**Product:** powered turning rolls that cradle a pipe or tank and rotate it under a welding torch.

**Who needs it and why**
- Small fabrication shops weld round seams on vessels of many sizes. Turning by hand or crane gives uneven welds.
- We sell through dealers, who also service the product. Wear parts must be catalogue sizes or easy to exchange.

**Work to be done**
- Vessels 300 to 2,400 mm in diameter, of varying length, up to 4.5 t in all.
- Centre of mass up to 2% of the diameter off the axis.
- Rated drive torque at the roll axle: 1,000 N m.
- Surface speed adjustable from 150 to 1,000 mm/min, both ways.
- The vessel stays put when power fails.
- No metal contact with the vessel's skin.

**Size and handling**
- Roll tops no more than 520 mm above the floor.
- Powered unit no longer than 2,150 mm; whole set no heavier than 360 kg.
- One fitter adapts it to a new diameter with hand tools, with no vessel on it.
- Heavy units have lifting points.
- Takes M12 floor anchors.

**Power, control and safety**
- 230 V single phase, 10 A socket, rated input 680 W.
- Operated from up to 6 m away. Emergency stops at the operator and on the machine; a reset starts nothing. Accepts a foot switch.
- Gearing closed to fingers. Electrical equipment to EN 60204-1.
- Indoor workshop with spatter and grinding dust.

**Making it**
- 150 sets a year, by a steel fabrication and machine shop.
- Tooling stops at jigs, simple moulds and steel-rule cutters: no casting patterns, casting dies or press tools.

---

### What a 4.5 t vessel does to four wheels

Two frames with two wheels each suit many vessel lengths, because the second frame stands free. With the centre of mass midway, each wheel carries 4,500 × 9.81 / 4 = 11.0 kN vertically. The smallest vessel sits deepest. With wheels 307 mm apart, the contact lies asin(307/600) = 30.8° off vertical, so the tyre force is 11.0 / cos 30.8° = 12.8 kN, with 6.6 kN of outward thrust.

A centre of mass 2% of the diameter off the axis needs 4,500 × 9.81 × 0.04 = 1.77 kN at the tread, or 265 N m on a 300 mm wheel. Rolling drag, taken as 2% of the tyre loads, adds about 150 N m. The real demand is therefore about 415 N m. At the tread that is 2.8 kN. Turning one way, it adds 2.8 × (tan 30.8° + cot 30.8°) / 2 = 3.2 kN to the free wheel opposite the driven one, which then carries 16.0 kN.

### Choices that set the layout

| Question | Chosen | Rejected, and why |
|---|---|---|
| Wheel spacing | Brackets bolted at 180 mm steps, 307 to 1,027 mm | Fixed at 1,027 mm: vessels under 727 mm drop through. Lead screw: a thread in spatter and dust for a setting that is changed unloaded |
| Wheel size | 300 mm | 400 mm: tops at 137 + 25 + 400 = 562 mm. 200 mm: the 210 mm gear would touch the vessel |
| Driven wheels | One | Two: a second gearmotor, or a cross shaft that follows the spacing |
| Last reduction | Spur pair beside the wheel | Reducer straight on the axle: 1,000 N m against the 360 N m of a 75 mm worm unit |
| Holding | Worm gearing | Helical gearing runs back without a brake |

The five spacings that the holes allow keep the angle between the two contacts between about 38° and 62° over the whole range.

### Frames and sliding brackets

Each frame is two 120 × 53 × 7 mm channels, back to back, 168 mm apart and 1,300 mm long. At the narrowest setting the moment is 11.0 kN × 0.497 m = 5.5 kN m. Through the bolt holes the pair has a modulus of about 80 cm³, which gives 68 MPa. The rails sag about 0.7 mm, and they stand 5 mm off the floor.

Four M16 bolts hold each bracket. The tyre force meets the rail top 187 × tan 30.8° = 111 mm outboard of the axle, inside the idler base's 140 mm, so it doesn't try to tip the bracket. The drive bracket's outer bolts lie under the gearing, so they enter from the open side of the channels into nuts welded on its base.

The drive unit carries gearmotor and cabinet outboard. Unbolted, its centre of mass lies only about 16 mm inside its tipping edge, by estimate. A guide bar under its base therefore hooks beneath a ledge behind the front rail. A removable stop screw ends the travel.

### Free wheels that don't depend on a welded fork

Each free wheel runs on two sealed 6208 bearings. Spacers and circlips locate it on its own 40 mm axle, so the fork's width need not be exact. The axle drops into milled saddles, shims fill the end gaps, and an M12 screw goes in at each end. At 16.0 kN on the wheel, bending is 8.0 kN × 37 mm / 6,283 mm³ = 47 MPa.

The tyre is 17 mm of cast polyurethane rubber, bonded to a welded drum. At rest it carries 12,800 / 96 = 133 N per mm of tread width, which has to be tested.

### Drive train

- **Speed:** 10 × 40 × 68/19 = 1,432:1. The 1,750 rpm motor turns the wheel at 1.22 rpm, or 1,152 mm/min at the tread.
- **Torque:** the motor gives 0.78 N m/A. From rest the train passes an estimated 21%, so the 5.2 A limit gives 5.2 × 0.78 × 1,432 × 0.21 = 1,220 N m. The limit falls as speed rises, to hold the reducer to about 345 of its 360 N m; as the efficiencies are estimates, it has to be set by torque measured at the wheel.
- **Teeth:** module 3, 35 mm face. At 1,000 N m the tooth force is 1,000 / 0.102 = 9.8 kN. Flank pressure is 190 × 2.5 × 0.88 × √(9,800 / (35 × 57) × 4.58/3.58) ≈ 1,050 MPa, so both gears are hardened.
- **Pinion:** a 6307 bearing beside it keeps most of the load off the reducer. With 31 mm of overhang it carries 10.4 × 107.5 / 76.5 = 14.7 kN, and the reducer is left with 4.2 kN.
- **Driven wheel:** its hub runs on 35 mm into the gear, which puts the front bearing under the teeth. With the tyre's load and the rated tooth force in line, that bearing sees 14.9 kN. With a plain hub it would see 22.5 kN, above its static rating of about 18 kN.

The fixed 40 mm axle goes in from the rear. A cup over its front end clamps the inner rings, and bending under these loads is about 65 MPa.

### Pieces at 150 sets a year

| Family | Material | Process, and what it asks of the shape |
|---|---|---|
| Rails | S235 channel | Sawn; holes drilled in one jig after welding |
| Bracket plates, gussets, webs | S235, 8 to 12 mm | Laser, welded; drive seats bored afterwards |
| Rims, hubs, spacers, pinion housing | S235 tube and bar | Turned; hub seats bored after welding |
| Tyres | Polyurethane rubber | Cast on the drum in a mould |
| Axles | C45 | Turned and ground |
| Gear, pinion shaft | 42CrMo4, 16MnCr5 | Turned, hobbed, hardened, ground |
| Cover, guard | S235, 3 and 2 mm | Laser, bent or rolled |
| Cabinet | DC01, 1.5 mm | Laser, bent, welded |

Motor, double worm reducer, bearings, switchgear and the pendant's box are bought.

### Power and the operator's pendant

A thyristor bridge feeds the 180 V motor through reversing contactors. Rated input is 180 × 3.5 + 50 = 680 W. The cabinet travels with the drive bracket, so changing the spacing bends no motor cable. That cable leaves the cabinet's back and runs under the cover. The door's wires cross the hinges in a slack loop.

The pendant needs a 7.5 m cord, drawn under 1 m long so far, and rests on a shelf over the cabinet. Both emergency stops are in series with the main contactor's coil. They also drop a relay that picks up only on start or jog. The foot switch's socket lies across the jog button.

### Building and servicing

Frames and brackets are welded, machined and painted first. The drive bracket slides in under its ledge before the stop screw is fitted. Its wheel follows, then the complete gearmotor, pushed in from the front and bolted from inside through holes in the rear plate. Guard, cabinet and cover follow, and the pendant comes last. The gears are greased with the guard off.

A bare frame weighs about 41 kg, and eyes fixed on its rails would block the sliding brackets. Two loose M16 eyebolts with nuts therefore come in the box, and aren't modelled. They go through diagonally opposite bolt holes in the rails, serve one frame at a time, and come out before the brackets go on. With the sling's legs at 45°, each carries 41 × 9.81 / (2 × cos 45°) = 284 N, of the 4.9 kN that it may carry at that angle. The 7 mm flange and the 14.8 mm nut take up 21.8 mm of its 27 mm thread.

### Verdict against the brief

| Target | Verdict |
|---|---|
| 300 to 2,400 mm; 4.5 t | Met by calculation for frames, axles and bearings, with the centre of mass midway between the frames: 68 of 235 MPa in the rails, 65 of 305 in the axles, 14.9 of 18 kN on a wheel bearing; the tyres are to be tested |
| 1,000 N m | Met at the roll axle by the gear train, by estimate: 1,220 N m from rest. Not shown for long slow runs: at a tenth of full speed it takes 3.7 A rms of the motor's 3.5, so the motor's maker must confirm that duty, or a larger one be fitted. One tyre can't pass all of that on to the vessel: at a friction of 0.5 it slips at 530 to 760 N m in its weaker direction, while turning needs an estimated 415 N m |
| 2% off centre | To be tested: an estimated 415 N m needed, and 530 available at the worst spacing if the friction is 0.5 |
| 150 to 1,000 mm/min | Top speed met, 1,152 both ways; steadiness at 150 to be tested, as there is no encoder |
| Holds without power | To be tested: it rests on the worm's 4.4° lead angle, with no brake |
| No metal contact | Met: 17 mm rubber treads; the nearest metal outside the wheels, the gear guard, stays about 38 mm off the skin |
| Roll tops, length, mass | Met: 462 of 520 mm, 1,903 of 2,150 mm, 329 of 360 kg |
| One fitter, hand tools | To be tested: 16 bolts, and a drive unit of about 117 kg to slide |
| Lifting points | Met on the brackets, by fixed eyes; the two loose M16 eyebolts with nuts for the bare frames, about 41 kg each, aren't in the model yet; the drive unit hangs about 5° askew along the rails and 7° across, and the loose pendant must come off first |
| M12 anchors | Met: 14 mm holes, reached with the idler brackets slid inward; the drive unit covers its end's holes at every setting, so those anchors go in before it is fitted or with it lifted off |
| 230 V, 10 A, 680 W | Met: 680 W as summed above, and the motor's 3.5 A is well within the plug's 10 |
| 6 m control, two stops, safe reset, foot switch | Met by the circuit, except for the reach: the 7.5 m cord has still to be specified |
| Gearing closed to fingers | To be tested with a test finger; gaps at the driven tyre are about 5 mm |
| EN 60204-1 | To be tested; the door's isolator, stop and reset sit 466 mm up, under the 0.6 m it asks for, and must be raised unless the plug serves as disconnector and the low buttons can be justified |
| Spatter and grinding dust | To be tested: the wheel bearings are sealed, and the cabinet has a door seal and filtered vents |
| Catalogue wear parts | Met for the sealed bearings; tyres are exchanged with their drums; gear and pinion are special parts, and their exchange is to be tested |
| Tooling | Met: jigs, a tyre mould and a steel-rule cutter for the cabinet's door seal |

design.py (build123d, millimetres) builds the pieces and their assembly, and ends with product, the parts list, where each made piece names the folder of its shop programs. Its other words: bodies: what moves as one, the first standing still; joins: how the copies of a body hold; joints: a tree, each at 0 in the pose drawn; stops: copies that meet at the end of a range; couples: gears, screws, belts and cables; cables: drawn only; order: each copy with the way it comes from, and how far; show: about six seconds of the product at work; beside: lies by the product; carries: the load of its use; yearly: how many are made in a year; spec: the ratings, loads, sizes and flows of such a product; drives: what moves each axis; tools: tool points with their payload; unit: two parts of one bought reducer or screw. Part 1 of 4:

FILE: design.py
"""Welding turning roll set, 4.5 t class: a powered frame and an idler frame, each with two tyred wheels."""
from math import acos, asin, atan2, cos, degrees, hypot, pi, radians, sin, sqrt, tan
from types import SimpleNamespace as Sizes

from build123d import *


# ---------------------------------------------------------------- frames
RAIL_LENGTH, RAIL_DEPTH, RAIL_FLANGE, RAIL_WALL = 1300, 120, 53, 7
RAIL_GAP = 168  # between the backs of the two channels
RAIL_TOP = 125
FRAME_WIDTH = RAIL_GAP + 2 * RAIL_FLANGE
RAIL_MID = RAIL_TOP - RAIL_DEPTH / 2
HOLE_PITCH, HOLE_COUNT, HOLE_ROW, BOLT_HOLE = 180, 8, 114, 18
RIB_PITCH, RIB_T = 325, 8
TIE_X, TIE_HEIGHT = 220, 66
END_T, END_BEND, END_WIDTH, END_KNEE, END_FOOT, END_LIP = 6, 8, 410, 65, 58, 50
ANCHOR_Y, ANCHOR_X, ANCHOR_HOLE, ANCHOR_NOTCH = 35, 44, 14, 22  # floor anchors M12; drill and anchor pass through notches in the lip
CONDUIT_D, CONDUIT_WALL, CONDUIT_LENGTH, CONDUIT_Z = 21.3, 2, 1100, 18  # half-inch pipe
LEDGE_X, LEDGE_LENGTH, LEDGE_WIDTH, LEDGE_T, LEDGE_DROP = -250, 420, 12, 6, 8  # flat bar behind the front rail, under which the drive bracket hooks
IDLER_FRAME_AT = (-20, 660, 0)  # where the free-standing idler frame is set down
FIT_UP, TURNED_FIT_UP = 0.4, 0.1  # play of a cut plate, and of a turned disc, that is set in for welding

# ---------------------------------------------------------------- wheel brackets
SPACING, SETTING_TRAVEL = 1027, 2 * HOLE_PITCH
PLATE_T, PLATE_GAP = 12, 162
PLATE_OUT = PLATE_GAP / 2 + PLATE_T
BASE_TOP = RAIL_TOP + PLATE_T
AXLE_RISE = 175  # above the base
AXLE_Z = BASE_TOP + AXLE_RISE
BOLT_XS = [k * HOLE_PITCH - SPACING / 2 for k in (2.5, 3.5)]  # outward from the axle
IDLER_LENGTH, SHOULDER, PEAK_R = 280, 165, 60
# The bolts' washers lie flat, clear of the welds: 8.5 mm from the gussets, whose fillets have a leg of 6, and 7 mm from the side plates,
# whose fillets have a leg of 5 outside and 9 inside. Under the flanges, nuts and washers lie 6 mm from the end plates, whose fillets have a leg of 4.
GUSSET_X, GUSSET_T, GUSSET_HEIGHT, GUSSET_KNEE, GUSSET_FOOT, GUSSET_TIP = HOLE_PITCH / 2, 8, 150, 70, 30, 10
WEB_X, WEB_RISE, WEB_HEIGHT = 127, 25, 55
LUG_RISE, LUG_R, LUG_HOLE, LUG_TOP, LUG_TAIL, LUG_PLATE = 73, 28, 36, 22, 45, 10
# Two bars under each base keep it between the rails, and the outer one stops at the end plate.
# The drive bracket's inner bar hooks under the ledge, as far as a stop screw in that.
GUIDE_DEPTH, GUIDE_PLAY, GUIDE_LEAD, HOOK_PLAY, STOP_GAP = 24, 2, 4, 1.5, 1.5
GUIDE_XS = (-85, (RAIL_LENGTH - SPACING - RIB_T) / 2 - STOP_GAP)
STOP_SCREW = 6
STOP_X = -SPACING / 2 + SETTING_TRAVEL - GUIDE_XS[0] + RIB_T / 2 + STOP_GAP + STOP_SCREW / 2 - LEDGE_X  # from the ledge's middle
SADDLE_T, SADDLE_WIDTH, SADDLE_DROP, SADDLE_HORN, SADDLE_SEAT = 20, 80, 50, 16, 40.1

# ---------------------------------------------------------------- wheels
WHEEL_D, WHEEL_WIDTH, TYRE_EDGE = 300, 100, 2
RIM_D, RIM_BORE, RIM_SEAT = 266, 246, 250  # bore and seat
DISC_T, DISC_VENT, DISC_VENT_R = 8, 8, 115
HUB_D, HUB_SEAT, HUB_BORE = 104, 100, 72
WHEEL_BEARING = Sizes(bore=40, outside=80, width=18, land=52)  # 6208-2RS C3
BEARING_SEAT, BEARING_IN = 79.98, 25  # M7; the inner faces lie this far from the wheel's middle
BEARING_OUT = BEARING_IN + WHEEL_BEARING.width
CLIP_D, CLIP_T, CLIP_GROOVE = 83.5, 2.5, 2.65  # DIN 472 80 x 2.5
AXLE_D, AXLE_TAP, AXLE_TAP_DEPTH = 39.98, 12, 28  # 40 g6
# A free wheel is located on its axle, by spacers and circlips, so that nothing has to fit the welded fork. Its plates may stand 2 mm closer or wider
# and its saddles be 1 mm thicker: the axle then still drops in with 1 mm to spare at each end, and the circlips with 4 mm.
SHIM = (28, 40, 2)  # DIN 988, one pack at each end of the axle, picked from 1 to 3 mm to fill the gap
IDLER_AXLE_LENGTH = PLATE_GAP - 2 * SHIM[2]
SPACER_D, SPACER_BORE, END_FLOAT = 50, 40.3, 0.5
COLLAR_D, COLLAR_WIDTH = HUB_BORE - 1, 10  # holds the spacer between the bearings in line until the axle is in
IDLER_SPACER = 10
AXLE_CLIP_D, AXLE_CLIP_T, AXLE_CLIP_GROOVE = 37.5, 1.75, 1.85  # DIN 471 40 x 1.75
AXLE_CLIP_AT = BEARING_OUT + IDLER_SPACER + END_FLOAT / 2  # the grooves' inner walls, from the wheel's middle

# ---------------------------------------------------------------- drive bracket and gearing
DRIVE_X, DRIVE_Y = -SPACING / 2, 10  # the driven wheel stands back to make room for its gear
DRIVE_IN, DRIVE_OUT, DRIVE_RISE, DRIVE_CORNER = 118, 202, 110, 120  # side plates, measured from the axle
DRIVE_TOP, DRIVE_END = AXLE_Z + DRIVE_RISE, DRIVE_X - DRIVE_OUT
DRIVE_WEB_X, BACK_WEB_HEIGHT = 102, 65  # the end web stands 5 mm off the tyre, too near for a finger
HUB_REACH = 35  # the driven hub runs on into the gear, so that its front bearing lies under the teeth
# The drive axle goes in from the rear, up to its shoulder; the gear side spacer is a cup that goes over its end from the front, and clamps the bearings.
AXLE_SEAT, AXLE_NOSE, AXLE_LEAD, CUP_BORE, CUP_DEPTH, CUP_FLOOR, CUP_GAP = 49.98, 36, 4, 40.02, 28, 8, 1  # 50 g6 and 40 H7
KEEPER_T, KEEPER_LENGTH, KEEPER_HEIGHT, KEEPER_EDGE, KEEPER_PITCH, AXLE_STUB = 8, 90, 32, 19, 60, 16
MODULE, PINION_TEETH, GEAR_TEETH, BACKLASH = 3, 19, 68, 0.15  # both hardened; greased with the guard off
CENTRES = MODULE * (PINION_TEETH + GEAR_TEETH) / 2
PINION_X = DRIVE_X - CENTRES
GEAR_FACE, GEAR_BOSS, GEAR_BOSS_D, GEAR_BORE, GEAR_PCD, GEAR_COUNTERBORE = 35, 8, 170, 116, 144, 12
GEAR_SCREW_ANGLES, GEAR_DOWEL_ANGLES, DOWEL_DEPTH = range(0, 360, 60), (90, 270), 14
DOWEL_HOLE, DOWEL_LENGTH = 10, 50  # spring pins, driven in after the gear is centred and bolted
GEAR_DISC_T, GEAR_RECESS = 20, 4
GEAR_SPIGOT = GEAR_BOSS_D - 0.12  # ground after hardening; the gear runs true within a fifth of its backlash
GEAR_SEAT = WHEEL_WIDTH / 2 - GEAR_RECESS  # from the wheel's middle
PINION_FACE, PINION_LEAD, PINION_Y, END_WASHER_D, END_WASHER_T = 37, 1.5, -43, 36, 6
PINION_BEARING = Sizes(bore=35, outside=80, width=21, land=50)  # 6307-2RS C3; it takes the tooth force off the reducer
HOUSING_FLANGE, HOUSING_FLANGE_T, HOUSING_PCD, HOUSING_D, HOUSING_LENGTH, HOUSING_SPIGOT, HOUSING_BORE = 172, 12, 152, 132, 20, 11.5, 71
HOUSING_ANGLES, ACCESS_HOLE = (100, 135, 225, 260), 18  # its bolts go in through the rear plate, past the tyre
SHROUD_T, SHROUD_WIDTH, SHROUD_NOSE, SHROUD_RISE, SHROUD_DROP, SHROUD_SLOPE = 3, 38, 35.5, 106, 111, 45  # keeps grease in and fingers out
LIFT_X, LIFT_Y, LIFT_WIDTH, LIFT_T = -670, -5, 40, 20  # bar under the eyebolt

# Double worm reducer 040/075, sold coupled by its maker's combination flange and shaft
SECONDARY = Sizes(centres=75, ratio=40, half=56, hub=60, barrel=86, foot=119, spigot=95, pcd=115, angles=range(0, 360, 45), tap=8, tap_depth=14,
                  bore=28, key=(8, 7), wheel_bearing=(45, 75, 16), worm_d=37, worm_bearing=(30, 62, 16), worm_seat=55,
                  reach=130, mouth=123, flange=96, flange_t=12, recess=60, flange_pcd=75, flange_hole=6.6, inlet=19, inlet_key=(6, 6))
PRIMARY = Sizes(centres=40, ratio=10, half=36, hub=39, barrel=50, foot=72, spigot=60, pcd=75, angles=range(45, 360, 90), tap=6, tap_depth=10,
                bore=18, key=(6, 6), wheel_bearing=(30, 55, 13), worm_d=22, worm_bearing=(20, 42, 12), worm_seat=32,
                reach=70, mouth=64, flange=160, flange_t=10, recess=110, flange_pcd=130, flange_hole=8, inlet=14, inlet_key=(5, 5))
FLANGE_ANGLES, SPIGOT_H, CHAMBER = range(45, 360, 90), 4, 20
REDUCER_Y, WORM_Z = -PLATE_OUT - HOUSING_LENGTH - SECONDARY.half, AXLE_Z - SECONDARY.centres
PRIMARY_X = PINION_X - SECONDARY.reach - PRIMARY.half
MOTOR_Y, MOTOR_Z = REDUCER_Y + PRIMARY.reach, WORM_Z + PRIMARY.centres
MOTOR_D, MOTOR_LENGTH, MOTOR_SHAFT, MOTOR_FLANGE_T = 110, 260, 30, 10  # IEC 71 B5
MOTOR_BOX_AT, MOTOR_BEARINGS = 170, (-18, -252)
SHAFT_PLAY, KEY_GRIP = 0.02, 0.03  # seats h7, key seats P9
# Along the pinion shaft, from the pinion's free face: teeth, shoulder, journal, neck, and the seat in the reducer's hollow shaft
SHOULDER_D, SHOULDER_END, JOURNAL_D, NECK_D = 44, PINION_FACE + 2, 35.01, 34.8  # journal k5
JOURNAL_END, HOLLOW_START = SHOULDER_END + PINION_BEARING.width, PINION_Y - REDUCER_Y - SECONDARY.hub
NECK_END, SHAFT_END = HOLLOW_START - END_FLOAT, HOLLOW_START + 2 * SECONDARY.hub + END_FLOAT  # the hollow shaft floats between neck and end washer
OUTPUT_KEY_AT, OUTPUT_KEY_LENGTH, SHAFT_TAP_DEPTH = HOLLOW_START + 45, 70, 20
HOUSING_SEAT, HOUSING_FLOOR = 79.99, JOURNAL_END - PINION_Y - PLATE_OUT  # K7
LINK_COLLAR, LINK_COLLAR_D, LINK_IN_WORM, LINK_IN_WHEEL = 3, 28, 40, 72
LINK_KEYS = [(-LINK_IN_WORM / 2, 28), (LINK_COLLAR + LINK_IN_WHEEL / 2, 56)]  # middle and length

# ---------------------------------------------------------------- cover, shelf and support
COVER_T, COVER_BEND = 3, 3
COVER_END, COVER_FRONT, COVER_BACK, COVER_HEM = -500, -262, 226, 138
COVER_TOP = DRIVE_TOP + COVER_T
REAR_SKIRT_X = -875  # the rear skirt stops short of the cabinet
RISER_X, SHELF_END, SHELF_TOP, SHELF_CORNER = -929, -1195, 546, 5
NIP_GAP = 5  # the notch stands so far off the tread and the tyre's sides, too near for a finger
NOTCH_X = DRIVE_X - round(sqrt((WHEEL_D / 2 + NIP_GAP) ** 2 - DRIVE_RISE ** 2))
NOTCH_FRONT, NOTCH_BACK = [DRIVE_Y + side * (WHEEL_WIDTH / 2 + NIP_GAP) for side in (-1, 1)]
COVER_SCREW_XS, COVER_SCREW_Y = (DRIVE_X, -686), PLATE_OUT - PLATE_T / 2
GUARD_T, GUARD_WIDTH, GUARD_START, GUARD_DROP, GUARD_SCREW_ANGLE, GUARD_SCREW_DROP = 2, 49, 82, 150, 30, 120
CORNER_CENTRE = (DRIVE_IN - DRIVE_CORNER, DRIVE_RISE - DRIVE_CORNER)
BAR, POST_Y, ARM_Z, CABINET_X = 25, 40, 143, -976
BAR_WALL, BAR_CORNER, ARM_VENT, RIVET_NUT = 2.5, 3.5, 8, (8, 11, 16)  # square tube, with blind rivet nuts for the cabinet
FOOT_T, FOOT_WIDTH, FOOT_HEIGHT, FOOT_SCREW_Y, FOOT_SCREW_ZS = 8, 170, 65, 68, (15, 50)
TOP_BAR_T, TOP_BAR_WIDTH, TOP_BAR_LENGTH, SHELF_SCREW_X = 8, 40, 130, -945
POST_LENGTH = SHELF_TOP - COVER_T - TOP_BAR_T - ARM_Z
ARM_LENGTH = DRIVE_END - FOOT_T - CABINET_X - BAR
BOND_Z = 158

# ---------------------------------------------------------------- cabinet
# Places in the cabinet are (u, v, w): to the right and up as seen from the door, and out from the back.
CAB_WIDTH, CAB_HEIGHT, CAB_DEPTH, CAB_Z, CAB_T = 400, 360, 151, 346, 1.5
CAB_LIP, CAB_COLLAR = 15, 15  # rain channel round the opening
DOOR_GAP, DOOR_DEPTH = 5, 17
DOOR_FACE = CAB_DEPTH + DOOR_GAP + DOOR_DEPTH
SEAL_WIDTH, SEAL_T, SEAL_CORNER = 12, 8, 6
SEAL_SIZE = (CAB_WIDTH - 2 * CAB_LIP - CAB_T, CAB_HEIGHT - 2 * CAB_LIP - CAB_T)  # its middle lies on the collar
CAB_BOLT_V = 140
MAINS_W, SOCKET_W, ENTRY_V = 109, 50, -130
PEDAL_V, PEDAL_W, PEDAL_FLANGE, CAP_LENGTH = -157, 59, 19, 13.5  # capped socket for a foot switch
MOTOR_ENTRY, EARTH_STUD, DOOR_STUD = (0, -56), (0, -110), (-160, 80)
VENT_VS, VENT_W, VENT_HOLE = (-80, 40), 70, 92
HINGE_VS, HINGE_PITCH, HINGE_PIN = (-125, 125), 26, (-CAB_WIDTH / 2 - 6, CAB_DEPTH + DOOR_GAP / 2)
HINGE_BODY_W, HINGE_DOOR_W = 138, 164
LATCH_U, PANEL_HOLE = 165, 22.3
# What is worked by twisting can't turn in its hole: latch and sockets have two flats, the 22 mm controls a key, and the isolator four screws.
LATCH_FLATS, SOCKET_FLATS, PEDAL_FLATS, FLAT_PLAY = 20.1, 19, 15, 0.2  # across the holes
PANEL_KEY_WIDTH, PANEL_KEY_SPAN = 3.2, 24.1  # IEC 60947-5-1; the span is that of hole and keyway together
PANEL_KEY_REACH = PANEL_KEY_SPAN - PANEL_HOLE / 2
ISOLATOR_PITCH, ISOLATOR_PLATE, ISOLATOR_TAP_DEPTH = 36, 6, 12
ISOLATOR_AT, DOOR_STOP_AT, RESET_AT = (-110, 120), (-10, 120), (60, 120)
PANEL_WIDTH, PANEL_HEIGHT, PANEL_T, PANEL_W, PANEL_SCREWS = 350, 310, 2, 14, (330, 290)  # mounting plate
PANEL_FACE = PANEL_W + PANEL_T
TOP_RAIL_AT, TOP_RAIL_LENGTH, LOW_RAIL_AT, LOW_RAIL_LENGTH, DIN_HEIGHT, DIN_END = (35, 100), 240, (77, -100), 110, 7.5, 8
BREAKER_U, FUSE_U, CONTACTOR_U, REVERSER_U, SENSOR_U, OVERLOAD_U = 132, 103, 68, -6, -64, 63.5
TERMINAL_US = [115, 107, 99, 91, 36]  # L, N and three for earth
FILTER_AT, FILTER_SCREWS = (-115, 100), [(0, -38), (0, 38)]
BRIDGE_AT, BRIDGE_SCREWS = (-45, 10), [(-44, 0), (44, 0)]
RESISTOR_AT, RESISTOR_SCREWS = (-115, 0), [(0, -44), (0, 44)]
TRANSFORMER_AT, TRANSFORMER_SCREWS = (-94, -105), [(u, v) for u in (-28, 28) for v in (-32, 32)]
CLAMP_U, CLAMP_VS, CLAMP_RISE, LANES, LANE_PITCH = -152, (-5, 20), 54, 7, 4.4  # the door's wires cross the hinges between two clamps
LOOP_V = -110  # they hang 260 mm long between the clamps, which the open door sets 170 mm apart at most
BOARD_AT, BOARD_WIDTH, BOARD_HEIGHT, BOARD_T, BOARD_POST = (97, 3), 140, 100, 1.6, 12
BOARD_HOLE, BOARD_HOLES = 3.2, [(u, v) for u in (-65, 0, 65) for v in (-45, 45)]
BOARD_W = PANEL_W + BOARD_POST
BOARD_PLUGS = {"supply": (-52, 43), "coils": (-24, 43), "stop": (24, 43), "pendant": (32, -43), "gates": (-62, -12), "sense": (-16, -43),
               "armature": (-48, -43)}

# ---------------------------------------------------------------- pendant
PENDANT_LENGTH, PENDANT_HEIGHT, PENDANT_DEPTH, PENDANT_WALL, PENDANT_EDGE, FACE_T = 170, 115, 56, 3, 6, 2
FACE_SCREWS, PENDANT_GLAND_W = (154, 99), 24
BUTTONS = [(58, v) for v in (34, 0, -34)]
KNOB_AT, SELECTOR_AT, PENDANT_STOP_AT, POT_HOLE = (8, 24), (8, -24), (-45, 0), 10.3
POT_PEG, POT_PEG_HOLE = (-10, 0), 3.2  # the potentiometer's locating peg, from its spindle
BOX_EARTH, FACE_STUD, BOSS_HEIGHT, EARTH_TAP_DEPTH = (-12, 44), (-48, 36), 12, 8
STRAP_U, STRAP_WIDTH, STRAP_T, STRAP_BEND, STRAP_GAP, STRAP_SCREW_V = 64, 25, 3, 6, 116, 36
RING_D, RING_LENGTH, RING_BEND, RING_W = 10, 214, 15, 91
RING_HEIGHT = STRAP_GAP + 2 * STRAP_T + RING_D
PENDANT_AT, PENDANT_YAW = (-1033, -38), 7
# It lies on its guard ring and on the heels of its straps, which tilts it back.
HEEL = (STRAP_GAP / 2 - STRAP_BEND, STRAP_BEND, STRAP_BEND + STRAP_T)  # v and w of the bend's centre, its radius
RING_FROM_HEEL = (RING_HEIGHT / 2 - HEEL[0], RING_W - HEEL[1])
PENDANT_TILT = atan2(*RING_FROM_HEEL) - asin((HEEL[2] - RING_D / 2) / hypot(*RING_FROM_HEEL))
PENDANT_Z = SHELF_TOP + HEEL[2] + HEEL[0] * cos(PENDANT_TILT) - HEEL[1] * sin(PENDANT_TILT)

# ---------------------------------------------------------------- standard parts
CAP_HEAD = {3: (5.5, 2.5), 4: (7, 3), 6: (10, 5), 8: (13, 6), 10: (16, 8), 12: (18, 10), 16: (24, 14)}  # diameter, socket
PAN_HEAD = {3: (5.6, 2.4), 4: (8, 3.1)}  # diameter, height
HEX_HEAD, NUT = {6: (10, 4), 16: (24, 10)}, {6: (10, 5.2), 16: (24, 14.8)}  # across flats, height
WELD_NUT = (16, 24, 13)  # DIN 929: thread, across flats, height
WASHER = {16: (17, 28, 2.5)}  # ISO 7092, the small series for socket screws
SERRATED = {6: (6.4, 11, 0.7), 8: (8.4, 15, 0.8)}  # DIN 6798 A
LOCK_WASHER = {12: (12.2, 18, 2.5), 16: (16.2, 24.4, 3.5)}  # DIN 7980
STANDOFF, CLINCH_SHANK = {3: 4.2, 6: 8.7}, 5.4
CLEAR = {3: 3.4, 4: 4.5, 5: 5.5, 6: 6.6, 8: 9, 10: 11, 12: 13.5, 16: 17}
PITCH = {3: 0.5, 4: 0.7, 5: 0.8, 6: 1, 8: 1.25, 10: 1.5, 12: 1.75, 16: 2}
SUNK_HEAD = 17.92  # ISO 10642 M8
UP, DOWN = (Align.CENTER, Align.CENTER, Align.MIN), (Align.CENTER, Align.CENTER, Align.MAX)
STANDING = (Align.CENTER, Align.MIN)


def upright(x, y, z):
    """A place whose z points to the front, -y."""
    return Location((x, y, z), (90, 0, 0))


def leftward(x, y, z):
    """A place whose z points to the cabinet's end, -x."""
    return Plane((x, y, z), x_dir=(0, -1, 0), z_dir=(-1, 0, 0)).location


def aim(at, way):
    """A place whose z points along way."""
    return Plane(at, z_dir=way).location


def polar(radius, angles):
    return [(radius * cos(radians(a)), radius * sin(radians(a))) for a in angles]


def corners(width, height):
    return [(i * width / 2, j * height / 2) for i in (-1, 1) for j in (-1, 1)]


def shifted(at, points):
    return [(at[0] + u, at[1] + v) for u, v in points]


def half_section(*points):
    """The section of a turned piece, from (radius, z) corners."""
    with BuildSketch(Plane.XZ) as section:
        with BuildLine():
            Polyline(*points, close=True)
        make_face()
    return section.sketch


def sheet_section(plane, thickness, radius, *points):
    """The section of a bent sheet, from the corners of its middle line."""
    with BuildSketch(plane) as section:
        with BuildLine():
            FilletPolyline(*points, radius=radius + thickness / 2)
        trace(line_width=thickness)
    return section.sketch


def gear_section(teeth):
    """Involute teeth, 20 degrees, one of them on +x."""
    # The radius that the hob leaves at the roots is left out
    pitch_r = MODULE * teeth / 2
    base_r, tip_r, root_r = pitch_r * cos(radians(20)), pitch_r + MODULE, pitch_r - 1.25 * MODULE
    involute = lambda r: tan(acos(base_r / max(r, base_r))) - acos(base_r / max(r, base_r))
    half = lambda r: degrees((pi * MODULE / 2 - BACKLASH) / (2 * pitch_r) + involute(pitch_r) - involute(r))
    start = max(base_r, root_r)
    flank = [polar(r, [half(r)])[0] for r in (start + (tip_r - start) * (k / 6) ** 1.5 for k in range(7))]
    foot = polar(root_r - 1, [half(start)])[0]
    with BuildSketch() as tooth:
        with BuildLine():
            Line(foot, flank[0])
            Spline(*flank)
            mirror(about=Plane.XZ)
            ThreePointArc(flank[-1], (tip_r, 0), (flank[-1][0], -flank[-1][1]))
            Line(foot, (foot[0], -foot[1]))
        make_face()
    with BuildSketch() as section:
        Circle(root_r)
        with PolarLocations(0, teeth):
            add(tooth.sketch)
    return section.sketch


def keyed_bore(plane, bore, key):
    """A bore with its DIN 6885 keyway toward the plane's x."""
    with BuildSketch(plane) as section:
        Circle(bore / 2)
        Rectangle(*keyway(bore, key), align=(Align.MIN, Align.CENTER))
    return section.sketch


def keyway(bore, key):
    """Reach from the axis and width of the keyway in a hub."""
    return bore / 2 + key[1] - key_depth(key) + 0.3, key[0] + 0.04


def key_depth(key):
    """Depth of the key seat in the shaft, DIN 6885."""
    return key[1] / 2 + 0.5


def key_place(diameter, key, middle):
    """The floor of a key seat on the +x side of a shaft along z."""
    return Plane((diameter / 2 - key_depth(key), 0, middle), x_dir=(0, 0, 1), z_dir=(1, 0, 0))


# ================================================================ frames
RAIL_HOLES = [((k - (HOLE_COUNT - 1) / 2) * HOLE_PITCH, RAIL_DEPTH / 2, HOLE_ROW - RAIL_GAP / 2) for k in range(HOLE_COUNT)]


def make_rail():
    """A channel on its back; the flange at +y is the top one."""
    with BuildPart() as rail:
        with BuildSketch(Plane.YZ):
            Rectangle(RAIL_DEPTH, RAIL_FLANGE, align=STANDING)
            with Locations((0, RAIL_WALL)):
                Rectangle(RAIL_DEPTH - 2 * RAIL_WALL, RAIL_FLANGE, align=STANDING, mode=Mode.SUBTRACT)
        extrude(amount=RAIL_LENGTH / 2, both=True)
        with Locations(*[aim(at, (0, 1, 0)) for at in RAIL_HOLES]):
            Hole(BOLT_HOLE / 2, RAIL_WALL + 1)
    return rail.part


def make_rail_rib():
    with BuildPart() as rib:
        with BuildSketch():
            Rectangle(RAIL_FLANGE - RAIL_WALL, RAIL_DEPTH - 2 * RAIL_WALL - 2 * FIT_UP, align=(Align.MIN, Align.CENTER))
        extrude(amount=RIB_T)
    return rib.part


def make_tie_plate():
    with BuildPart() as tie:
        with BuildSketch():
            Rectangle(RAIL_GAP - FIT_UP, TIE_HEIGHT)
        extrude(amount=RIB_T)
    return tie.part


def make_end_plate():
    mid, under_lip = END_T / 2, RAIL_TOP - END_T - END_BEND
    with BuildPart() as plate:
        extrude(sheet_section(Plane.XZ, END_T, END_BEND, (END_FOOT, mid), (mid, mid), (mid, RAIL_TOP - mid), (END_LIP, RAIL_TOP - mid)),
                amount=END_WIDTH / 2, both=True)
        with BuildSketch(Plane.YZ):  # the web narrows from the foot to the width of the rails
            Polygon((END_WIDTH / 2, END_KNEE), (END_WIDTH / 2, RAIL_TOP), (FRAME_WIDTH / 2, RAIL_TOP), (FRAME_WIDTH / 2, under_lip), align=None)
            mirror(about=Plane.YZ)
        extrude(amount=END_FOOT, mode=Mode.SUBTRACT)
        with Locations((ANCHOR_X, -ANCHOR_Y, END_T), (ANCHOR_X, ANCHOR_Y, END_T)):
            Hole(ANCHOR_HOLE / 2, END_T)
        with BuildSketch(Plane.XY.offset(RAIL_TOP)):
            with Locations((END_LIP, -ANCHOR_Y), (END_LIP, ANCHOR_Y)):
                SlotCenterToCenter(2 * (END_LIP - ANCHOR_X), ANCHOR_NOTCH)
        extrude(amount=-END_T, mode=Mode.SUBTRACT)
    return plate.part


def make_conduit():
    with BuildPart() as pipe:
        with BuildSketch(Plane.YZ):
            Circle(CONDUIT_D / 2)
            Circle(CONDUIT_D / 2 - CONDUIT_WALL, mode=Mode.SUBTRACT)
        extrude(amount=CONDUIT_LENGTH / 2, both=True)
    return pipe.part


def make_rail_ledge():
    with BuildPart() as ledge:
        Box(LEDGE_LENGTH, LEDGE_WIDTH, LEDGE_T)
        with Locations((STOP_X, 0)):
            Hole(STOP_SCREW / 2)
    return ledge.part


# ================================================================ idler brackets
BOLTS = [(x, y) for x in BOLT_XS for y in (-HOLE_ROW, HOLE_ROW)]


def make_idler_base():
    with BuildPart() as base:
        with BuildSketch():
            Rectangle(IDLER_LENGTH, FRAME_WIDTH)
            with Locations(*BOLTS):
                Circle(BOLT_HOLE / 2, mode=Mode.SUBTRACT)
        extrude(amount=PLATE_T)
    return base.part


def make_guide_bar():
    """An inverted T that hangs from the base at y = 0."""
    toe, hook = RAIL_GAP / 2 - GUIDE_PLAY, -LEDGE_DROP - LEDGE_T - HOOK_PLAY
    neck = toe - LEDGE_WIDTH - GUIDE_PLAY
    with BuildPart() as bar:
        with BuildSketch():
            Polygon((0, 0), (0, -GUIDE_DEPTH), (toe - GUIDE_LEAD, -GUIDE_DEPTH), (toe, GUIDE_LEAD - GUIDE_DEPTH), (toe, hook), (neck, hook), (neck, 0), align=None)
            mirror(about=Plane.YZ)
        extrude(amount=RIB_T)
    return bar.part


def make_idler_side_plate():
    half = IDLER_LENGTH / 2
    with BuildPart() as plate:
        with BuildSketch() as outline:
            Polygon((-half, 0), (half, 0), (half, SHOULDER), (0, SHOULDER + half), (-half, SHOULDER), align=None)
            fillet(outline.vertices().sort_by(Axis.Y)[-1], PEAK_R)
            with Locations((0, AXLE_RISE)):
                Circle(CLEAR[AXLE_TAP] / 2, mode=Mode.SUBTRACT)
        extrude(amount=PLATE_T)
    return plate.part


def make_gusset():
    with BuildPart() as gusset:
        with BuildSketch():
            Polygon((0, 0), (GUSSET_FOOT, 0), (GUSSET_FOOT, GUSSET_KNEE), (GUSSET_TIP, GUSSET_HEIGHT), (0, GUSSET_HEIGHT), align=None)
        extrude(amount=GUSSET_T)
    return gusset.part


def make_end_web():
    with BuildPart() as web:
        with BuildSketch():
            Rectangle(PLATE_GAP, WEB_HEIGHT, align=STANDING)
        extrude(amount=RIB_T)
    return web.part


def make_lifting_lug():
    def touch(drop, side):  # where the line from a corner of the root touches the ring
        angle = degrees(atan2(drop, -LUG_R) + side * acos(LUG_R / hypot(LUG_R, drop)))
        return shifted((LUG_R, 0), polar(LUG_R, [angle]))[0]

    top, bottom = touch(LUG_TOP, -1), touch(-LUG_TAIL, 1)
    with BuildPart() as lug:
        with BuildSketch():
            with BuildLine():
                Polyline(top, (0, LUG_TOP), (0, -LUG_TAIL), bottom)
                ThreePointArc(bottom, (2 * LUG_R, 0), top)
            make_face()
            with Locations((LUG_R, 0)):
                Circle(LUG_HOLE / 2, mode=Mode.SUBTRACT)
        extrude(amount=LUG_PLATE)
    return lug.part


def make_axle_saddle():
    seat, half, lead = SADDLE_SEAT / 2, SADDLE_WIDTH / 2, 2
    with BuildPart() as saddle:
        with BuildSketch():
            Polygon((-half, -SADDLE_DROP), (half, -SADDLE_DROP), (half, SADDLE_HORN), (seat + lead, SADDLE_HORN), (seat, SADDLE_HORN - lead), (seat, 0),
                    (-seat, 0), (-seat, SADDLE_HORN - lead), (-seat - lead, SADDLE_HORN), (-half, SADDLE_HORN), align=None)
            Circle(seat, mode=Mode.SUBTRACT)
        extrude(amount=SADDLE_T)
    return saddle.part


# ================================================================ wheels
DISC_IN = WHEEL_WIDTH / 2 - DISC_T  # the shoulders on which the discs sit


def mirrored(points):
    return [(r, -z) for r, z in reversed(points)]


def both_ends(*points):
    """Corners of a section's upper half, with their mirror images."""
    return [*points, *mirrored(points)]


TYRE_SECTION = both_ends((RIM_D / 2, WHEEL_WIDTH / 2), (WHEEL_D / 2 - TYRE_EDGE, WHEEL_WIDTH / 2), (WHEEL_D / 2, WHEEL_WIDTH / 2 - TYRE_EDGE))
RIM_SECTION = both_ends((RIM_BORE / 2, DISC_IN), (RIM_SEAT / 2, DISC_IN), (RIM_SEAT / 2, WHEEL_WIDTH / 2 - 0.5), (RIM_SEAT / 2 + 0.5, WHEEL_WIDTH / 2),
                        (RIM_D / 2, WHEEL_WIDTH / 2))


def make_tyre():
    with BuildPart() as tyre:
        revolve(half_section(*TYRE_SECTION))
    return tyre.part


def make_rim():
    with BuildPart() as rim:
        revolve(half_section(*RIM_SECTION))
    return rim.part


def hub_end(reach):
    """Bearing seat, circlip groove and disc seat at one end of a hub that reaches so far beyond the rim."""
    seat, floor, clip, end = BEARING_SEAT / 2, BEARING_IN + reach, BEARING_OUT + reach, WHEEL_WIDTH / 2 + reach
    return [(HUB_BORE / 2, floor), (seat, floor), (seat, clip), (CLIP_D / 2, clip), (CLIP_D / 2, clip + CLIP_GROOVE), (seat, clip + CLIP_GROOVE),
            (seat, end - 1), (seat + 1, end), (HUB_SEAT / 2 - 0.5, end), (HUB_SEAT / 2, end - 0.5), (HUB_SEAT / 2, DISC_IN), (HUB_D / 2, DISC_IN)]


def make_hub():
    with BuildPart() as hub:
        revolve(half_section(*both_ends(*hub_end(0))))
    return hub.part


def make_drive_hub():
    with BuildPart() as hub:
        revolve(half_section(*hub_end(HUB_REACH), *mirrored(hub_end(0))))
    return hub.part


def make_drum_disc():
    with BuildPart() as disc:
        with BuildSketch():
            Circle(RIM_SEAT / 2 - FIT_UP)
            Circle(HUB_SEAT / 2 + FIT_UP, mode=Mode.SUBTRACT)
            with Locations((DISC_VENT_R, 0)):  # vents the drum while it is welded
                Circle(DISC_VENT / 2, mode=Mode.SUBTRACT)
        extrude(amount=DISC_T)
    return disc.part


GEAR_SCREWS, GEAR_DOWELS = polar(GEAR_PCD / 2, GEAR_SCREW_ANGLES), polar(GEAR_PCD / 2, GEAR_DOWEL_ANGLES)
GEAR_DISC_VENTS = polar(DISC_VENT_R, (60, 240))


def make_gear_disc():
    """The driven drum's front disc, recessed for the gear's spigot; z = 0 on the shoulders of rim and hub."""
    back, seat = DISC_T - GEAR_DISC_T, DISC_T - GEAR_RECESS
    bore, relief, spigot, outside = HUB_SEAT / 2 + TURNED_FIT_UP, HUB_D / 2 + FIT_UP, RIM_BORE / 2 - FIT_UP, RIM_SEAT / 2 - TURNED_FIT_UP
    with BuildPart() as disc:
        revolve(half_section((relief, back), (spigot, back), (spigot, 0), (outside, 0), (outside, DISC_T), (GEAR_BOSS_D / 2 + 0.5, DISC_T),
                             (GEAR_BOSS_D / 2, DISC_T - 0.5), (GEAR_BOSS_D / 2, seat), (bore, seat), (bore, 0), (relief, 0)))
        with Locations(*GEAR_SCREWS):
            Hole(10 / 2)
        with Locations(*GEAR_DOWELS):
            Hole(DOWEL_HOLE / 2)
        with Locations(*GEAR_DISC_VENTS):
            Hole(DISC_VENT / 2)
    return disc.part


def make_bearing_outer(size):
    """Outer ring with balls and both seals."""
    land, rim, end = size.land / 2 + 0.05, size.outside / 2, size.width / 2
    with BuildPart() as ring:
        revolve(half_section(*both_ends((land, end - 0.8), (rim - 5, end - 0.8), (rim - 5, end), (rim - 1, end), (rim, end - 1))))
    return ring.part


def make_bearing_inner(size):
    end = size.width / 2
    with BuildPart() as ring:
        revolve(half_section(*both_ends((size.bore / 2, end - 1), (size.bore / 2 + 1, end), (size.land / 2, end))))
    return ring.part


def make_circlip():
    with BuildPart() as clip:
        with BuildSketch():
            Circle(CLIP_D / 2)
            with Locations((1.5, 0)):
                Circle(CLIP_D / 2 - 5.5, mode=Mode.SUBTRACT)
            with Locations(*polar(CLIP_D / 2 - 5, (-18, 18))):
                Circle(4)
                Circle(1.5, mode=Mode.SUBTRACT)
            Rectangle(CLIP_D, 14, align=(Align.MIN, Align.CENTER), mode=Mode.SUBTRACT)
        extrude(amount=CLIP_T)
    return clip.part


def make_axle_circlip():
    with BuildPart() as clip:
        with BuildSketch():
            with Locations((-1, 0)):
                Circle(AXLE_CLIP_D / 2 + 3.4)
            with Locations(*polar(AXLE_CLIP_D / 2 + 3, (-15, 15))):
                Circle(3.2)
                Circle(1.25, mode=Mode.SUBTRACT)
            Circle(AXLE_CLIP_D / 2, mode=Mode.SUBTRACT)
            Rectangle(AXLE_CLIP_D, 6, align=(Align.MIN, Align.CENTER), mode=Mode.SUBTRACT)
        extrude(amount=AXLE_CLIP_T)
    return clip.part


def make_spacer(length, collar=False):
    with BuildPart() as spacer:
        with BuildSketch():
            Circle(SPACER_D / 2)
            Circle(SPACER_BORE / 2, mode=Mode.SUBTRACT)
        extrude(amount=length)
        chamfer(spacer.edges().filter_by(GeomType.CIRCLE), 0.5)
        if collar:
            rim, low, high = COLLAR_D / 2, (length - COLLAR_WIDTH) / 2, (length + COLLAR_WIDTH) / 2
            revolve(half_section((SPACER_D / 2, low), (rim - 1, low), (rim, low + 1), (rim, high - 1), (rim - 1, high), (SPACER_D / 2, high)))
    return spacer.part


def make_bearing_spacer():
    return make_spacer(2 * BEARING_IN, collar=True)


def make_drive_bearing_spacer():
    return make_spacer(2 * BEARING_IN + HUB_REACH, collar=True)


def make_idler_spacer():
    return make_spacer(IDLER_SPACER)


def make_gear_side_spacer():
    """z = 0 on the bearing's inner ring."""
    outside, bore, end = AXLE_SEAT / 2, CUP_BORE / 2, CUP_DEPTH + CUP_FLOOR
    with BuildPart() as cup:
        revolve(half_section((bore + 0.5, 0), (outside - 1, 0), (outside, 2), (outside, end - 1), (outside - 1, end), (0, end), (0, CUP_DEPTH), (bore, CUP_DEPTH), (bore, 0.5)))
        Hole(CLEAR[AXLE_TAP] / 2)
    return cup.part


def make_idler_axle():
    with BuildPart() as axle:
        Cylinder(AXLE_D / 2, IDLER_AXLE_LENGTH)
        chamfer(axle.edges().filter_by(GeomType.CIRCLE), 1)
        with BuildSketch(Plane.XZ):  # circlip grooves
            with Locations((AXLE_CLIP_D / 2, AXLE_CLIP_AT), (AXLE_CLIP_D / 2, -AXLE_CLIP_AT - AXLE_CLIP_GROOVE)):
                Rectangle(AXLE_D - AXLE_CLIP_D, AXLE_CLIP_GROOVE, align=Align.MIN)
        revolve(mode=Mode.SUBTRACT)
        with Locations((0, 0, -IDLER_AXLE_LENGTH / 2), (0, 0, IDLER_AXLE_LENGTH / 2)):
            Hole(AXLE_TAP / 2, AXLE_TAP_DEPTH)
    return axle.part


AXLE_SHOULDER = AXLE_STUB + PLATE_OUT - DRIVE_Y - BEARING_OUT
DRIVE_AXLE_LENGTH = AXLE_SHOULDER + 2 * BEARING_OUT + HUB_REACH + CUP_DEPTH - CUP_GAP


def make_drive_axle():
    """z = 0 at the keeper's end."""
    seat, journal, end = AXLE_SEAT / 2, AXLE_D / 2, DRIVE_AXLE_LENGTH
    with BuildPart() as axle:
        revolve(half_section((0, 0), (seat - 1, 0), (seat, 1), (seat, AXLE_SHOULDER - 2), (seat - 1, AXLE_SHOULDER), (journal, AXLE_SHOULDER),
                             (journal, end - AXLE_LEAD), (AXLE_NOSE / 2, end), (0, end)))
        with Locations((0, KEEPER_EDGE, AXLE_STUB + FIT_UP)):
            Box(AXLE_SEAT, AXLE_SEAT, KEEPER_T + 2 * FIT_UP, align=(Align.CENTER, Align.MIN, Align.MAX), mode=Mode.SUBTRACT)
        with Locations((0, 0, end)):
            Hole(AXLE_TAP / 2, AXLE_TAP_DEPTH)
    return axle.part


KEEPER_SCREWS = [(x, KEEPER_EDGE + KEEPER_HEIGHT / 2) for x in (-KEEPER_PITCH / 2, KEEPER_PITCH / 2)]


def make_axle_keeper():
    with BuildPart() as keeper:
        with BuildSketch():
            with Locations((0, KEEPER_EDGE + FIT_UP)):
                RectangleRounded(KEEPER_LENGTH, KEEPER_HEIGHT, 3, align=STANDING)
            with Locations(*KEEPER_SCREWS):
                Circle(CLEAR[10] / 2, mode=Mode.SUBTRACT)
        extrude(amount=KEEPER_T)
    return keeper.part


# ================================================================ drive bracket
REDUCER_SCREWS, HOUSING_BOLTS = polar(SECONDARY.pcd / 2, SECONDARY.angles), polar(HOUSING_PCD / 2, HOUSING_ANGLES)
HOUSING_HOLES = shifted((-CENTRES, 0), HOUSING_BOLTS)
EDGE_TAP_DEPTH = 14
AXLE_BORE, SPIGOT_BORE, BORE_LEAD = AXLE_SEAT + 0.04, SECONDARY.spigot + 0.02, 1  # H8
COVER_TAPS = [((x - DRIVE_X, DRIVE_RISE), (0, 1)) for x in COVER_SCREW_XS]  # place on the plate's edge, and the way out
GUARD_TAPS = [(shifted(CORNER_CENTRE, polar(DRIVE_CORNER, [GUARD_SCREW_ANGLE]))[0], polar(1, [GUARD_SCREW_ANGLE])[0]),
              ((DRIVE_IN, -GUARD_SCREW_DROP), (1, 0))]
FOOT_SCREWS = [(y, z) for y in (-FOOT_SCREW_Y, FOOT_SCREW_Y) for z in FOOT_SCREW_ZS]


def make_drive_base():
    with BuildPart() as base:
        with BuildSketch():
            with Locations((-DRIVE_IN, 0)):
                Rectangle(DRIVE_IN + DRIVE_OUT, FRAME_WIDTH, align=(Align.MIN, Align.CENTER))
            with Locations(*BOLTS):
                Circle(BOLT_HOLE / 2, mode=Mode.SUBTRACT)
        extrude(amount=PLATE_T)
    return base.part


def drive_plate_outline():
    with BuildSketch() as outline:
        with Locations((-DRIVE_OUT, -AXLE_RISE)):
            Rectangle(DRIVE_IN + DRIVE_OUT, AXLE_RISE + DRIVE_RISE, align=Align.MIN)
        fillet(outline.vertices().group_by(Axis.Y)[-1].sort_by(Axis.X)[-1], DRIVE_CORNER)
    return outline.sketch


def make_drive_front_plate():
    with BuildPart() as plate:
        extrude(drive_plate_outline(), amount=PLATE_T)
        for x, bore in ((0, AXLE_BORE), (-CENTRES, SPIGOT_BORE)):
            with Locations((x, 0, PLATE_T)):
                CounterSinkHole(bore / 2, bore / 2 + BORE_LEAD, counter_sink_angle=90)
        with Locations(*HOUSING_HOLES):
            Hole(CLEAR[10] / 2)
        with Locations(*[aim((*at, PLATE_T / 2), way) for at, way in COVER_TAPS + GUARD_TAPS]):
            Hole(5 / 2, EDGE_TAP_DEPTH)
    return plate.part


def make_drive_rear_plate():
    with BuildPart() as plate:
        extrude(drive_plate_outline(), amount=PLATE_T)
        with Locations(aim((0, 0, 0), (0, 0, -1))):
            CounterSinkHole(AXLE_BORE / 2, AXLE_BORE / 2 + BORE_LEAD, counter_sink_angle=90)
        with Locations(*HOUSING_HOLES):
            Hole(ACCESS_HOLE / 2)
        with Locations(*KEEPER_SCREWS):
            Hole(10 / 2)
        with Locations(*[aim((*at, PLATE_T / 2), way) for at, way in COVER_TAPS]):
            Hole(5 / 2, EDGE_TAP_DEPTH)
    return plate.part


def make_back_web():
    with BuildPart() as web:
        with BuildSketch():
            Rectangle(PLATE_GAP, BACK_WEB_HEIGHT, align=STANDING)
            with Locations(*FOOT_SCREWS):
                Circle(10 / 2, mode=Mode.SUBTRACT)
        extrude(amount=PLATE_T)
    return web.part


def make_gear_shroud():
    """A strip round the pinion and under the gear, on the inside of the front plate; the tyre's side closes it."""
    nose, slope = SHROUD_NOSE + SHROUD_T / 2, radians(SHROUD_SLOPE)
    tip = -CENTRES - nose / sin(slope)
    top, knee = tip + SHROUD_RISE / tan(slope), tip + SHROUD_DROP / tan(slope)
    with BuildPart() as shroud:
        with BuildSketch():
            with BuildLine():
                FilletPolyline((top, SHROUD_RISE), (tip, 0), (knee, -SHROUD_DROP), (DRIVE_IN - 2, -SHROUD_DROP), radius=nose)
            trace(line_width=SHROUD_T)
        extrude(amount=SHROUD_WIDTH, dir=(0, 0, -1))
    return shroud.part


def make_lifting_bar():
    with BuildPart() as bar:
        Box(LIFT_WIDTH, PLATE_GAP, LIFT_T)
        with Locations((0, LIFT_Y)):
            Hole(16 / 2)
    return bar.part


def make_eyebolt():
    """DIN 580 M16."""
    with BuildPart() as bolt:
        Cylinder(16 / 2, 27, align=DOWN)
        revolve(half_section((0, 0), (17.5, 0), (17.5, 5), (10, 11), (0, 11)))
        with Locations((0, 0, 31)):
            Torus(24.5, 7, rotation=(0, 90, 0))
    return bolt.part


# ================================================================ gearing
def make_drum_gear():
    """z = 0 on the face that bears on the drum."""
    top = GEAR_BOSS + GEAR_FACE
    with BuildPart() as gear:
        extrude(gear_section(GEAR_TEETH).moved(Pos(0, 0, GEAR_BOSS)), amount=GEAR_FACE, dir=(0, 0, 1))
        revolve(half_section((0, 0), (GEAR_BOSS_D / 2 - 1, 0), (GEAR_SPIGOT / 2, 1), (GEAR_SPIGOT / 2, GEAR_BOSS), (0, GEAR_BOSS)))
        Hole(GEAR_BORE / 2)
        with Locations(*[(x, y, top) for x, y in GEAR_SCREWS]):
            CounterBoreHole(CLEAR[10] / 2, 18 / 2, GEAR_COUNTERBORE)
        with Locations(*GEAR_DOWELS):
            Hole(DOWEL_HOLE / 2)
    return gear.part


def make_pinion_shaft():
    """Pinion and shaft in one piece; z = 0 at the pinion's free face."""
    shoulder, journal, neck, seat = SHOULDER_D / 2, JOURNAL_D / 2, NECK_D / 2, (SECONDARY.bore - SHAFT_PLAY) / 2
    tip = MODULE * (PINION_TEETH + 2) / 2
    with BuildPart() as shaft:
        extrude(gear_section(PINION_TEETH), amount=PINION_FACE, dir=(0, 0, 1))
        revolve(half_section((tip - PINION_LEAD, 0), (tip + PINION_LEAD, 0), (tip + PINION_LEAD, 2 * PINION_LEAD)), mode=Mode.SUBTRACT)  # leads the teeth into mesh
        revolve(half_section((0, PINION_FACE), (shoulder, PINION_FACE), (shoulder, SHOULDER_END), (journal, SHOULDER_END), (journal, JOURNAL_END),
                             (neck, JOURNAL_END + 1), (neck, NECK_END - 1), (neck - 1, NECK_END), (seat, NECK_END), (seat, SHAFT_END - 1), (seat - 1, SHAFT_END), (0, SHAFT_END)))
        with BuildSketch(key_place(SECONDARY.bore, SECONDARY.key, OUTPUT_KEY_AT)):
            SlotOverall(OUTPUT_KEY_LENGTH, SECONDARY.key[0] - KEY_GRIP)
        extrude(amount=SECONDARY.key[1], mode=Mode.SUBTRACT)
        with Locations((0, 0, SHAFT_END)):
            Hole(8 / 2, SHAFT_TAP_DEPTH)
    return shaft.part

def make_pinion_housing():
    """Holds the pinion's bearing, and carries the reducer on the front plate; z = 0 on that plate's outer face."""
    spigot, seat, recess, floor = (SECONDARY.spigot - SHAFT_PLAY) / 2, HOUSING_SEAT / 2, SPIGOT_BORE / 2, HOUSING_LENGTH - SPIGOT_H - END_FLOAT
    with BuildPart() as housing:
        revolve(half_section(
            (seat, 1 - HOUSING_SPIGOT), (seat + 1, -HOUSING_SPIGOT), (spigot - 1, -HOUSING_SPIGOT), (spigot, 1 - HOUSING_SPIGOT), (spigot, 0),
            (HOUSING_FLANGE / 2, 0), (HOUSING_FLANGE / 2, HOUSING_FLANGE_T), (HOUSING_D / 2, HOUSING_FLANGE_T), (HOUSING_D / 2, HOUSING_LENGTH),
            (recess + 0.5, HOUSING_LENGTH), (recess, HOUSING_LENGTH - 0.5), (recess, floor), (HOUSING_BORE / 2, floor), (HOUSING_BORE / 2, HOUSING_FLOOR),
            (seat, HOUSING_FLOOR)))
        with Locations(*[aim((x, y, 0), (0, 0, -1)) for x, y in REDUCER_SCREWS]):
            CounterSinkHole(CLEAR[8] / 2, SUNK_HEAD / 2, counter_sink_angle=90)
        with Locations(*HOUSING_BOLTS):
            Hole(10 / 2)
    return housing.part


def make_end_washer():
    with BuildPart() as washer:
        Cylinder(END_WASHER_D / 2, END_WASHER_T, align=UP)
        chamfer(washer.edges().filter_by(GeomType.CIRCLE).sort_by(Axis.Z)[-1], 1)
        with Locations((0, 0, END_WASHER_T)):
            CounterSinkHole(CLEAR[8] / 2, SUNK_HEAD / 2, counter_sink_angle=90)
    return washer.part


LINK_SEATS = list(zip((SECONDARY.inlet, PRIMARY.bore), (SECONDARY.inlet_key, PRIMARY.key), LINK_KEYS))


def make_link_shaft():
    """The reducer's combination shaft, from the primary's hollow output to the secondary's hollow worm."""
    worm, wheel, end = (SECONDARY.inlet - SHAFT_PLAY) / 2, (PRIMARY.bore - SHAFT_PLAY) / 2, LINK_COLLAR + LINK_IN_WHEEL
    with BuildPart() as shaft:
        revolve(half_section((0, -LINK_IN_WORM), (worm - 1, -LINK_IN_WORM), (worm, 1 - LINK_IN_WORM), (worm, 0), (LINK_COLLAR_D / 2, 0),
                             (LINK_COLLAR_D / 2, LINK_COLLAR), (wheel, LINK_COLLAR), (wheel, end - 1), (wheel - 1, end), (0, end)))
        for diameter, key, (middle, length) in LINK_SEATS:
            with BuildSketch(key_place(diameter, key, middle)):
                SlotOverall(length, key[0] - KEY_GRIP)
            extrude(amount=key[1], mode=Mode.SUBTRACT)
    return shaft.part


def make_key(key, length):
    """Parallel key, DIN 6885 A."""
    with BuildPart() as part:
        with BuildSketch():
            SlotOverall(length, key[0])
        extrude(amount=key[1])
    return part.part


def worm_axis(size, along=0):
    """A plane across the worm of a reducer; its z points to the input flange."""
    return Plane((-along, -size.centres, 0), x_dir=(0, 1, 0), z_dir=(-1, 0, 0))


def make_reducer_case(size):
    """Output along z, worm along x underneath it, input flange toward -x."""
    hub_d, hub_seat, hub_w = size.wheel_bearing
    shaft_d, shaft_seat, shaft_w = size.worm_bearing
    flank, tunnel = size.half - 8, size.foot - size.centres
    with BuildPart() as case:
        Cylinder(size.barrel - 8, 2 * flank)
        Cylinder(size.pcd / 2 + 9, 2 * size.half)
        Cylinder(size.spigot / 2, 2 * (size.half + SPIGOT_H))
        with BuildSketch(worm_axis(size)):
            Circle(tunnel - 6)
        extrude(amount=size.barrel, both=True)
        with Locations(*[(0, (size.barrel - size.foot) / 2, k * (flank - 2) / 2) for k in range(-2, 3)]):  # cooling ribs and feet
            Box(2 * size.barrel - 20, size.barrel + size.foot, 4)
        with BuildSketch(Plane.XZ.offset(-size.barrel - 5)):  # breather and drain plugs
            with Locations((0, flank / 4)):
                RegularPolygon(7, 6)
        extrude(amount=size.barrel + size.foot + 5)
        with BuildSketch(worm_axis(size)):
            Circle(28)
        extrude(amount=size.reach)
        with BuildSketch(worm_axis(size, size.reach)):
            Circle(size.flange / 2)
            with Locations(*polar(size.flange_pcd / 2, FLANGE_ANGLES)):
                Circle(size.flange_hole / 2, mode=Mode.SUBTRACT)
        extrude(amount=-size.flange_t)
        for diameter, depth in ((size.recess + 0.04, SPIGOT_H + 0.5), (shaft_d + 12, size.reach - size.mouth + 1), (shaft_d + 0.1, size.reach)):
            with BuildSketch(worm_axis(size, size.reach)):
                Circle(diameter / 2)
            extrude(amount=-depth, mode=Mode.SUBTRACT)
        Cylinder(size.centres - size.worm_d / 2 + 4, 2 * CHAMBER, mode=Mode.SUBTRACT)  # oil room round the wheel
        Cylinder(hub_seat / 2, 2 * (CHAMBER + hub_w), mode=Mode.SUBTRACT)
        Hole(hub_d / 2 + 0.05)
        with BuildSketch(worm_axis(size)):
            Circle(shaft_seat / 2)
        extrude(amount=size.worm_seat + shaft_w, both=True, mode=Mode.SUBTRACT)
        with Locations(*[(x, y, side * size.half) for x, y in polar(size.pcd / 2, size.angles) for side in (-1, 1)]):
            Hole(size.tap / 2, size.tap_depth)
    return case.part


def make_worm_wheel(size):
    """Bronze wheel on its hollow output shaft."""
    # Its teeth are left at the pitch circle
    pitch_r, hub_r = size.centres - size.worm_d / 2 - 0.5, size.wheel_bearing[0] / 2 - 0.02
    with BuildPart() as wheel:
        Cylinder(hub_r, 2 * size.hub)
        Cylinder(hub_r + 3, 2 * CHAMBER - 0.2)
        Cylinder(pitch_r + 3, size.worm_d * 0.8)
        Torus(size.centres, size.worm_d / 2 + 0.5, mode=Mode.SUBTRACT)
        extrude(keyed_bore(Plane.XY, size.bore, size.key), amount=size.hub, both=True, mode=Mode.SUBTRACT)
    return wheel.part


def make_worm(size):
    """Worm with its hollow input along z."""
    # Its thread is left at the pitch circle
    shaft_d, _, shaft_w = size.worm_bearing
    with BuildPart() as worm:
        Cylinder(size.worm_d / 2, 2 * size.worm_seat - 0.2)
        with BuildSketch(Plane.XY.offset(1 - size.worm_seat - shaft_w)):
            Circle(shaft_d / 2 - 0.02)
        extrude(amount=size.mouth + size.worm_seat + shaft_w - 1)
        extrude(keyed_bore(Plane.XY.offset(size.mouth), size.inlet, size.inlet_key), amount=-LINK_IN_WORM - 2, mode=Mode.SUBTRACT)
    return worm.part


def make_unit_bearing(bore, outside, width):
    """A ball bearing inside a bought unit: two rings and the balls between them."""
    ring, middle = (outside - bore) / 8, (outside + bore) / 4
    with BuildPart() as bearing:
        Cylinder(outside / 2, width, align=UP)
        Cylinder(outside / 2 - ring, width, align=UP, mode=Mode.SUBTRACT)
        Cylinder(bore / 2 + ring, width, align=UP)
        with Locations((0, 0, width / 2)):
            with PolarLocations(middle, 9, start_angle=20):
                Sphere(1.2 * ring)
        Hole(bore / 2)
    return bearing.part


MOTOR_GLAND = (-MOTOR_D / 2 - 16, -42, -MOTOR_BOX_AT)


def make_motor_stator():
    """Flange face at z = 0, shaft toward +z."""
    with BuildPart() as stator:
        Cylinder(MOTOR_D / 2, MOTOR_LENGTH, align=DOWN)
        chamfer(stator.edges().sort_by(Axis.Z)[0], 6)
        Cylinder(PRIMARY.flange / 2, MOTOR_FLANGE_T, align=DOWN)
        Cylinder(PRIMARY.recess / 2, 3.5, align=UP)
        with Locations((-MOTOR_D / 2 - 13, 0, -MOTOR_BOX_AT)):  # terminal box
            Box(36, 56, 64)
        with BuildSketch(Plane(MOTOR_GLAND, z_dir=(0, 1, 0))):
            RegularPolygon(11, 6)
        extrude(amount=16)
        with Locations((0, 0, 42 - MOTOR_LENGTH)):  # brush caps
            Cylinder(11, MOTOR_D + 12, rotation=(90, 0, 0))
        with Locations((0, 0, -22)):
            Cylinder(MOTOR_D / 2 - 5, MOTOR_LENGTH - 46, align=DOWN, mode=Mode.SUBTRACT)
        with BuildSketch(Plane.XY.offset(-50)):  # two field magnets
            Circle(MOTOR_D / 2 - 4)
            Circle(39, mode=Mode.SUBTRACT)
            Rectangle(MOTOR_D, 30, mode=Mode.SUBTRACT)
        extrude(amount=-130)
        with Locations(*[(0, side * 36, 42 - MOTOR_LENGTH) for side in (-1, 1)]):  # brushes
            Box(10, 31.6, 16)
        with Locations(*[(0, 0, z) for z in MOTOR_BEARINGS]):
            Cylinder(40 / 2, 12, align=UP, mode=Mode.SUBTRACT)
        with Locations((0, 0, MOTOR_BEARINGS[1])):
            Cylinder(17.2 / 2, MOTOR_LENGTH, align=UP, mode=Mode.SUBTRACT)
        with Locations(*polar(PRIMARY.flange_pcd / 2, FLANGE_ANGLES)):
            Hole(CLEAR[8] / 2, MOTOR_FLANGE_T)
    return stator.part


def make_motor_rotor():
    tail, shaft = MOTOR_BEARINGS[1] + 1, (PRIMARY.inlet - SHAFT_PLAY) / 2
    with BuildPart() as rotor:
        revolve(half_section((0, MOTOR_SHAFT), (shaft - 0.5, MOTOR_SHAFT), (shaft, MOTOR_SHAFT - 0.5), (shaft, 0), (8.48, 0), (8.48, -22.2), (11, -22.2),
                             (11, -30), (30, -32), (33, -50), (38, -50), (38, -180), (33, -180), (30, -198), (20, -202), (20, -230), (11, -230),
                             (11, -235.8), (8.48, -235.8), (8.48, tail), (0, tail)))  # shaft, windings, lamination stack, commutator
        with BuildSketch(key_place(PRIMARY.inlet, PRIMARY.inlet_key, 17)):
            SlotOverall(20, PRIMARY.inlet_key[0])
        extrude(amount=PRIMARY.inlet_key[1])
    return rotor.part


# ================================================================ cover, guard and support
COVER_SCREWS = [(x, y, COVER_TOP) for x in COVER_SCREW_XS for y in (-COVER_SCREW_Y, COVER_SCREW_Y)] + [(SHELF_SCREW_X, y, SHELF_TOP) for y in (-POST_Y, POST_Y)]
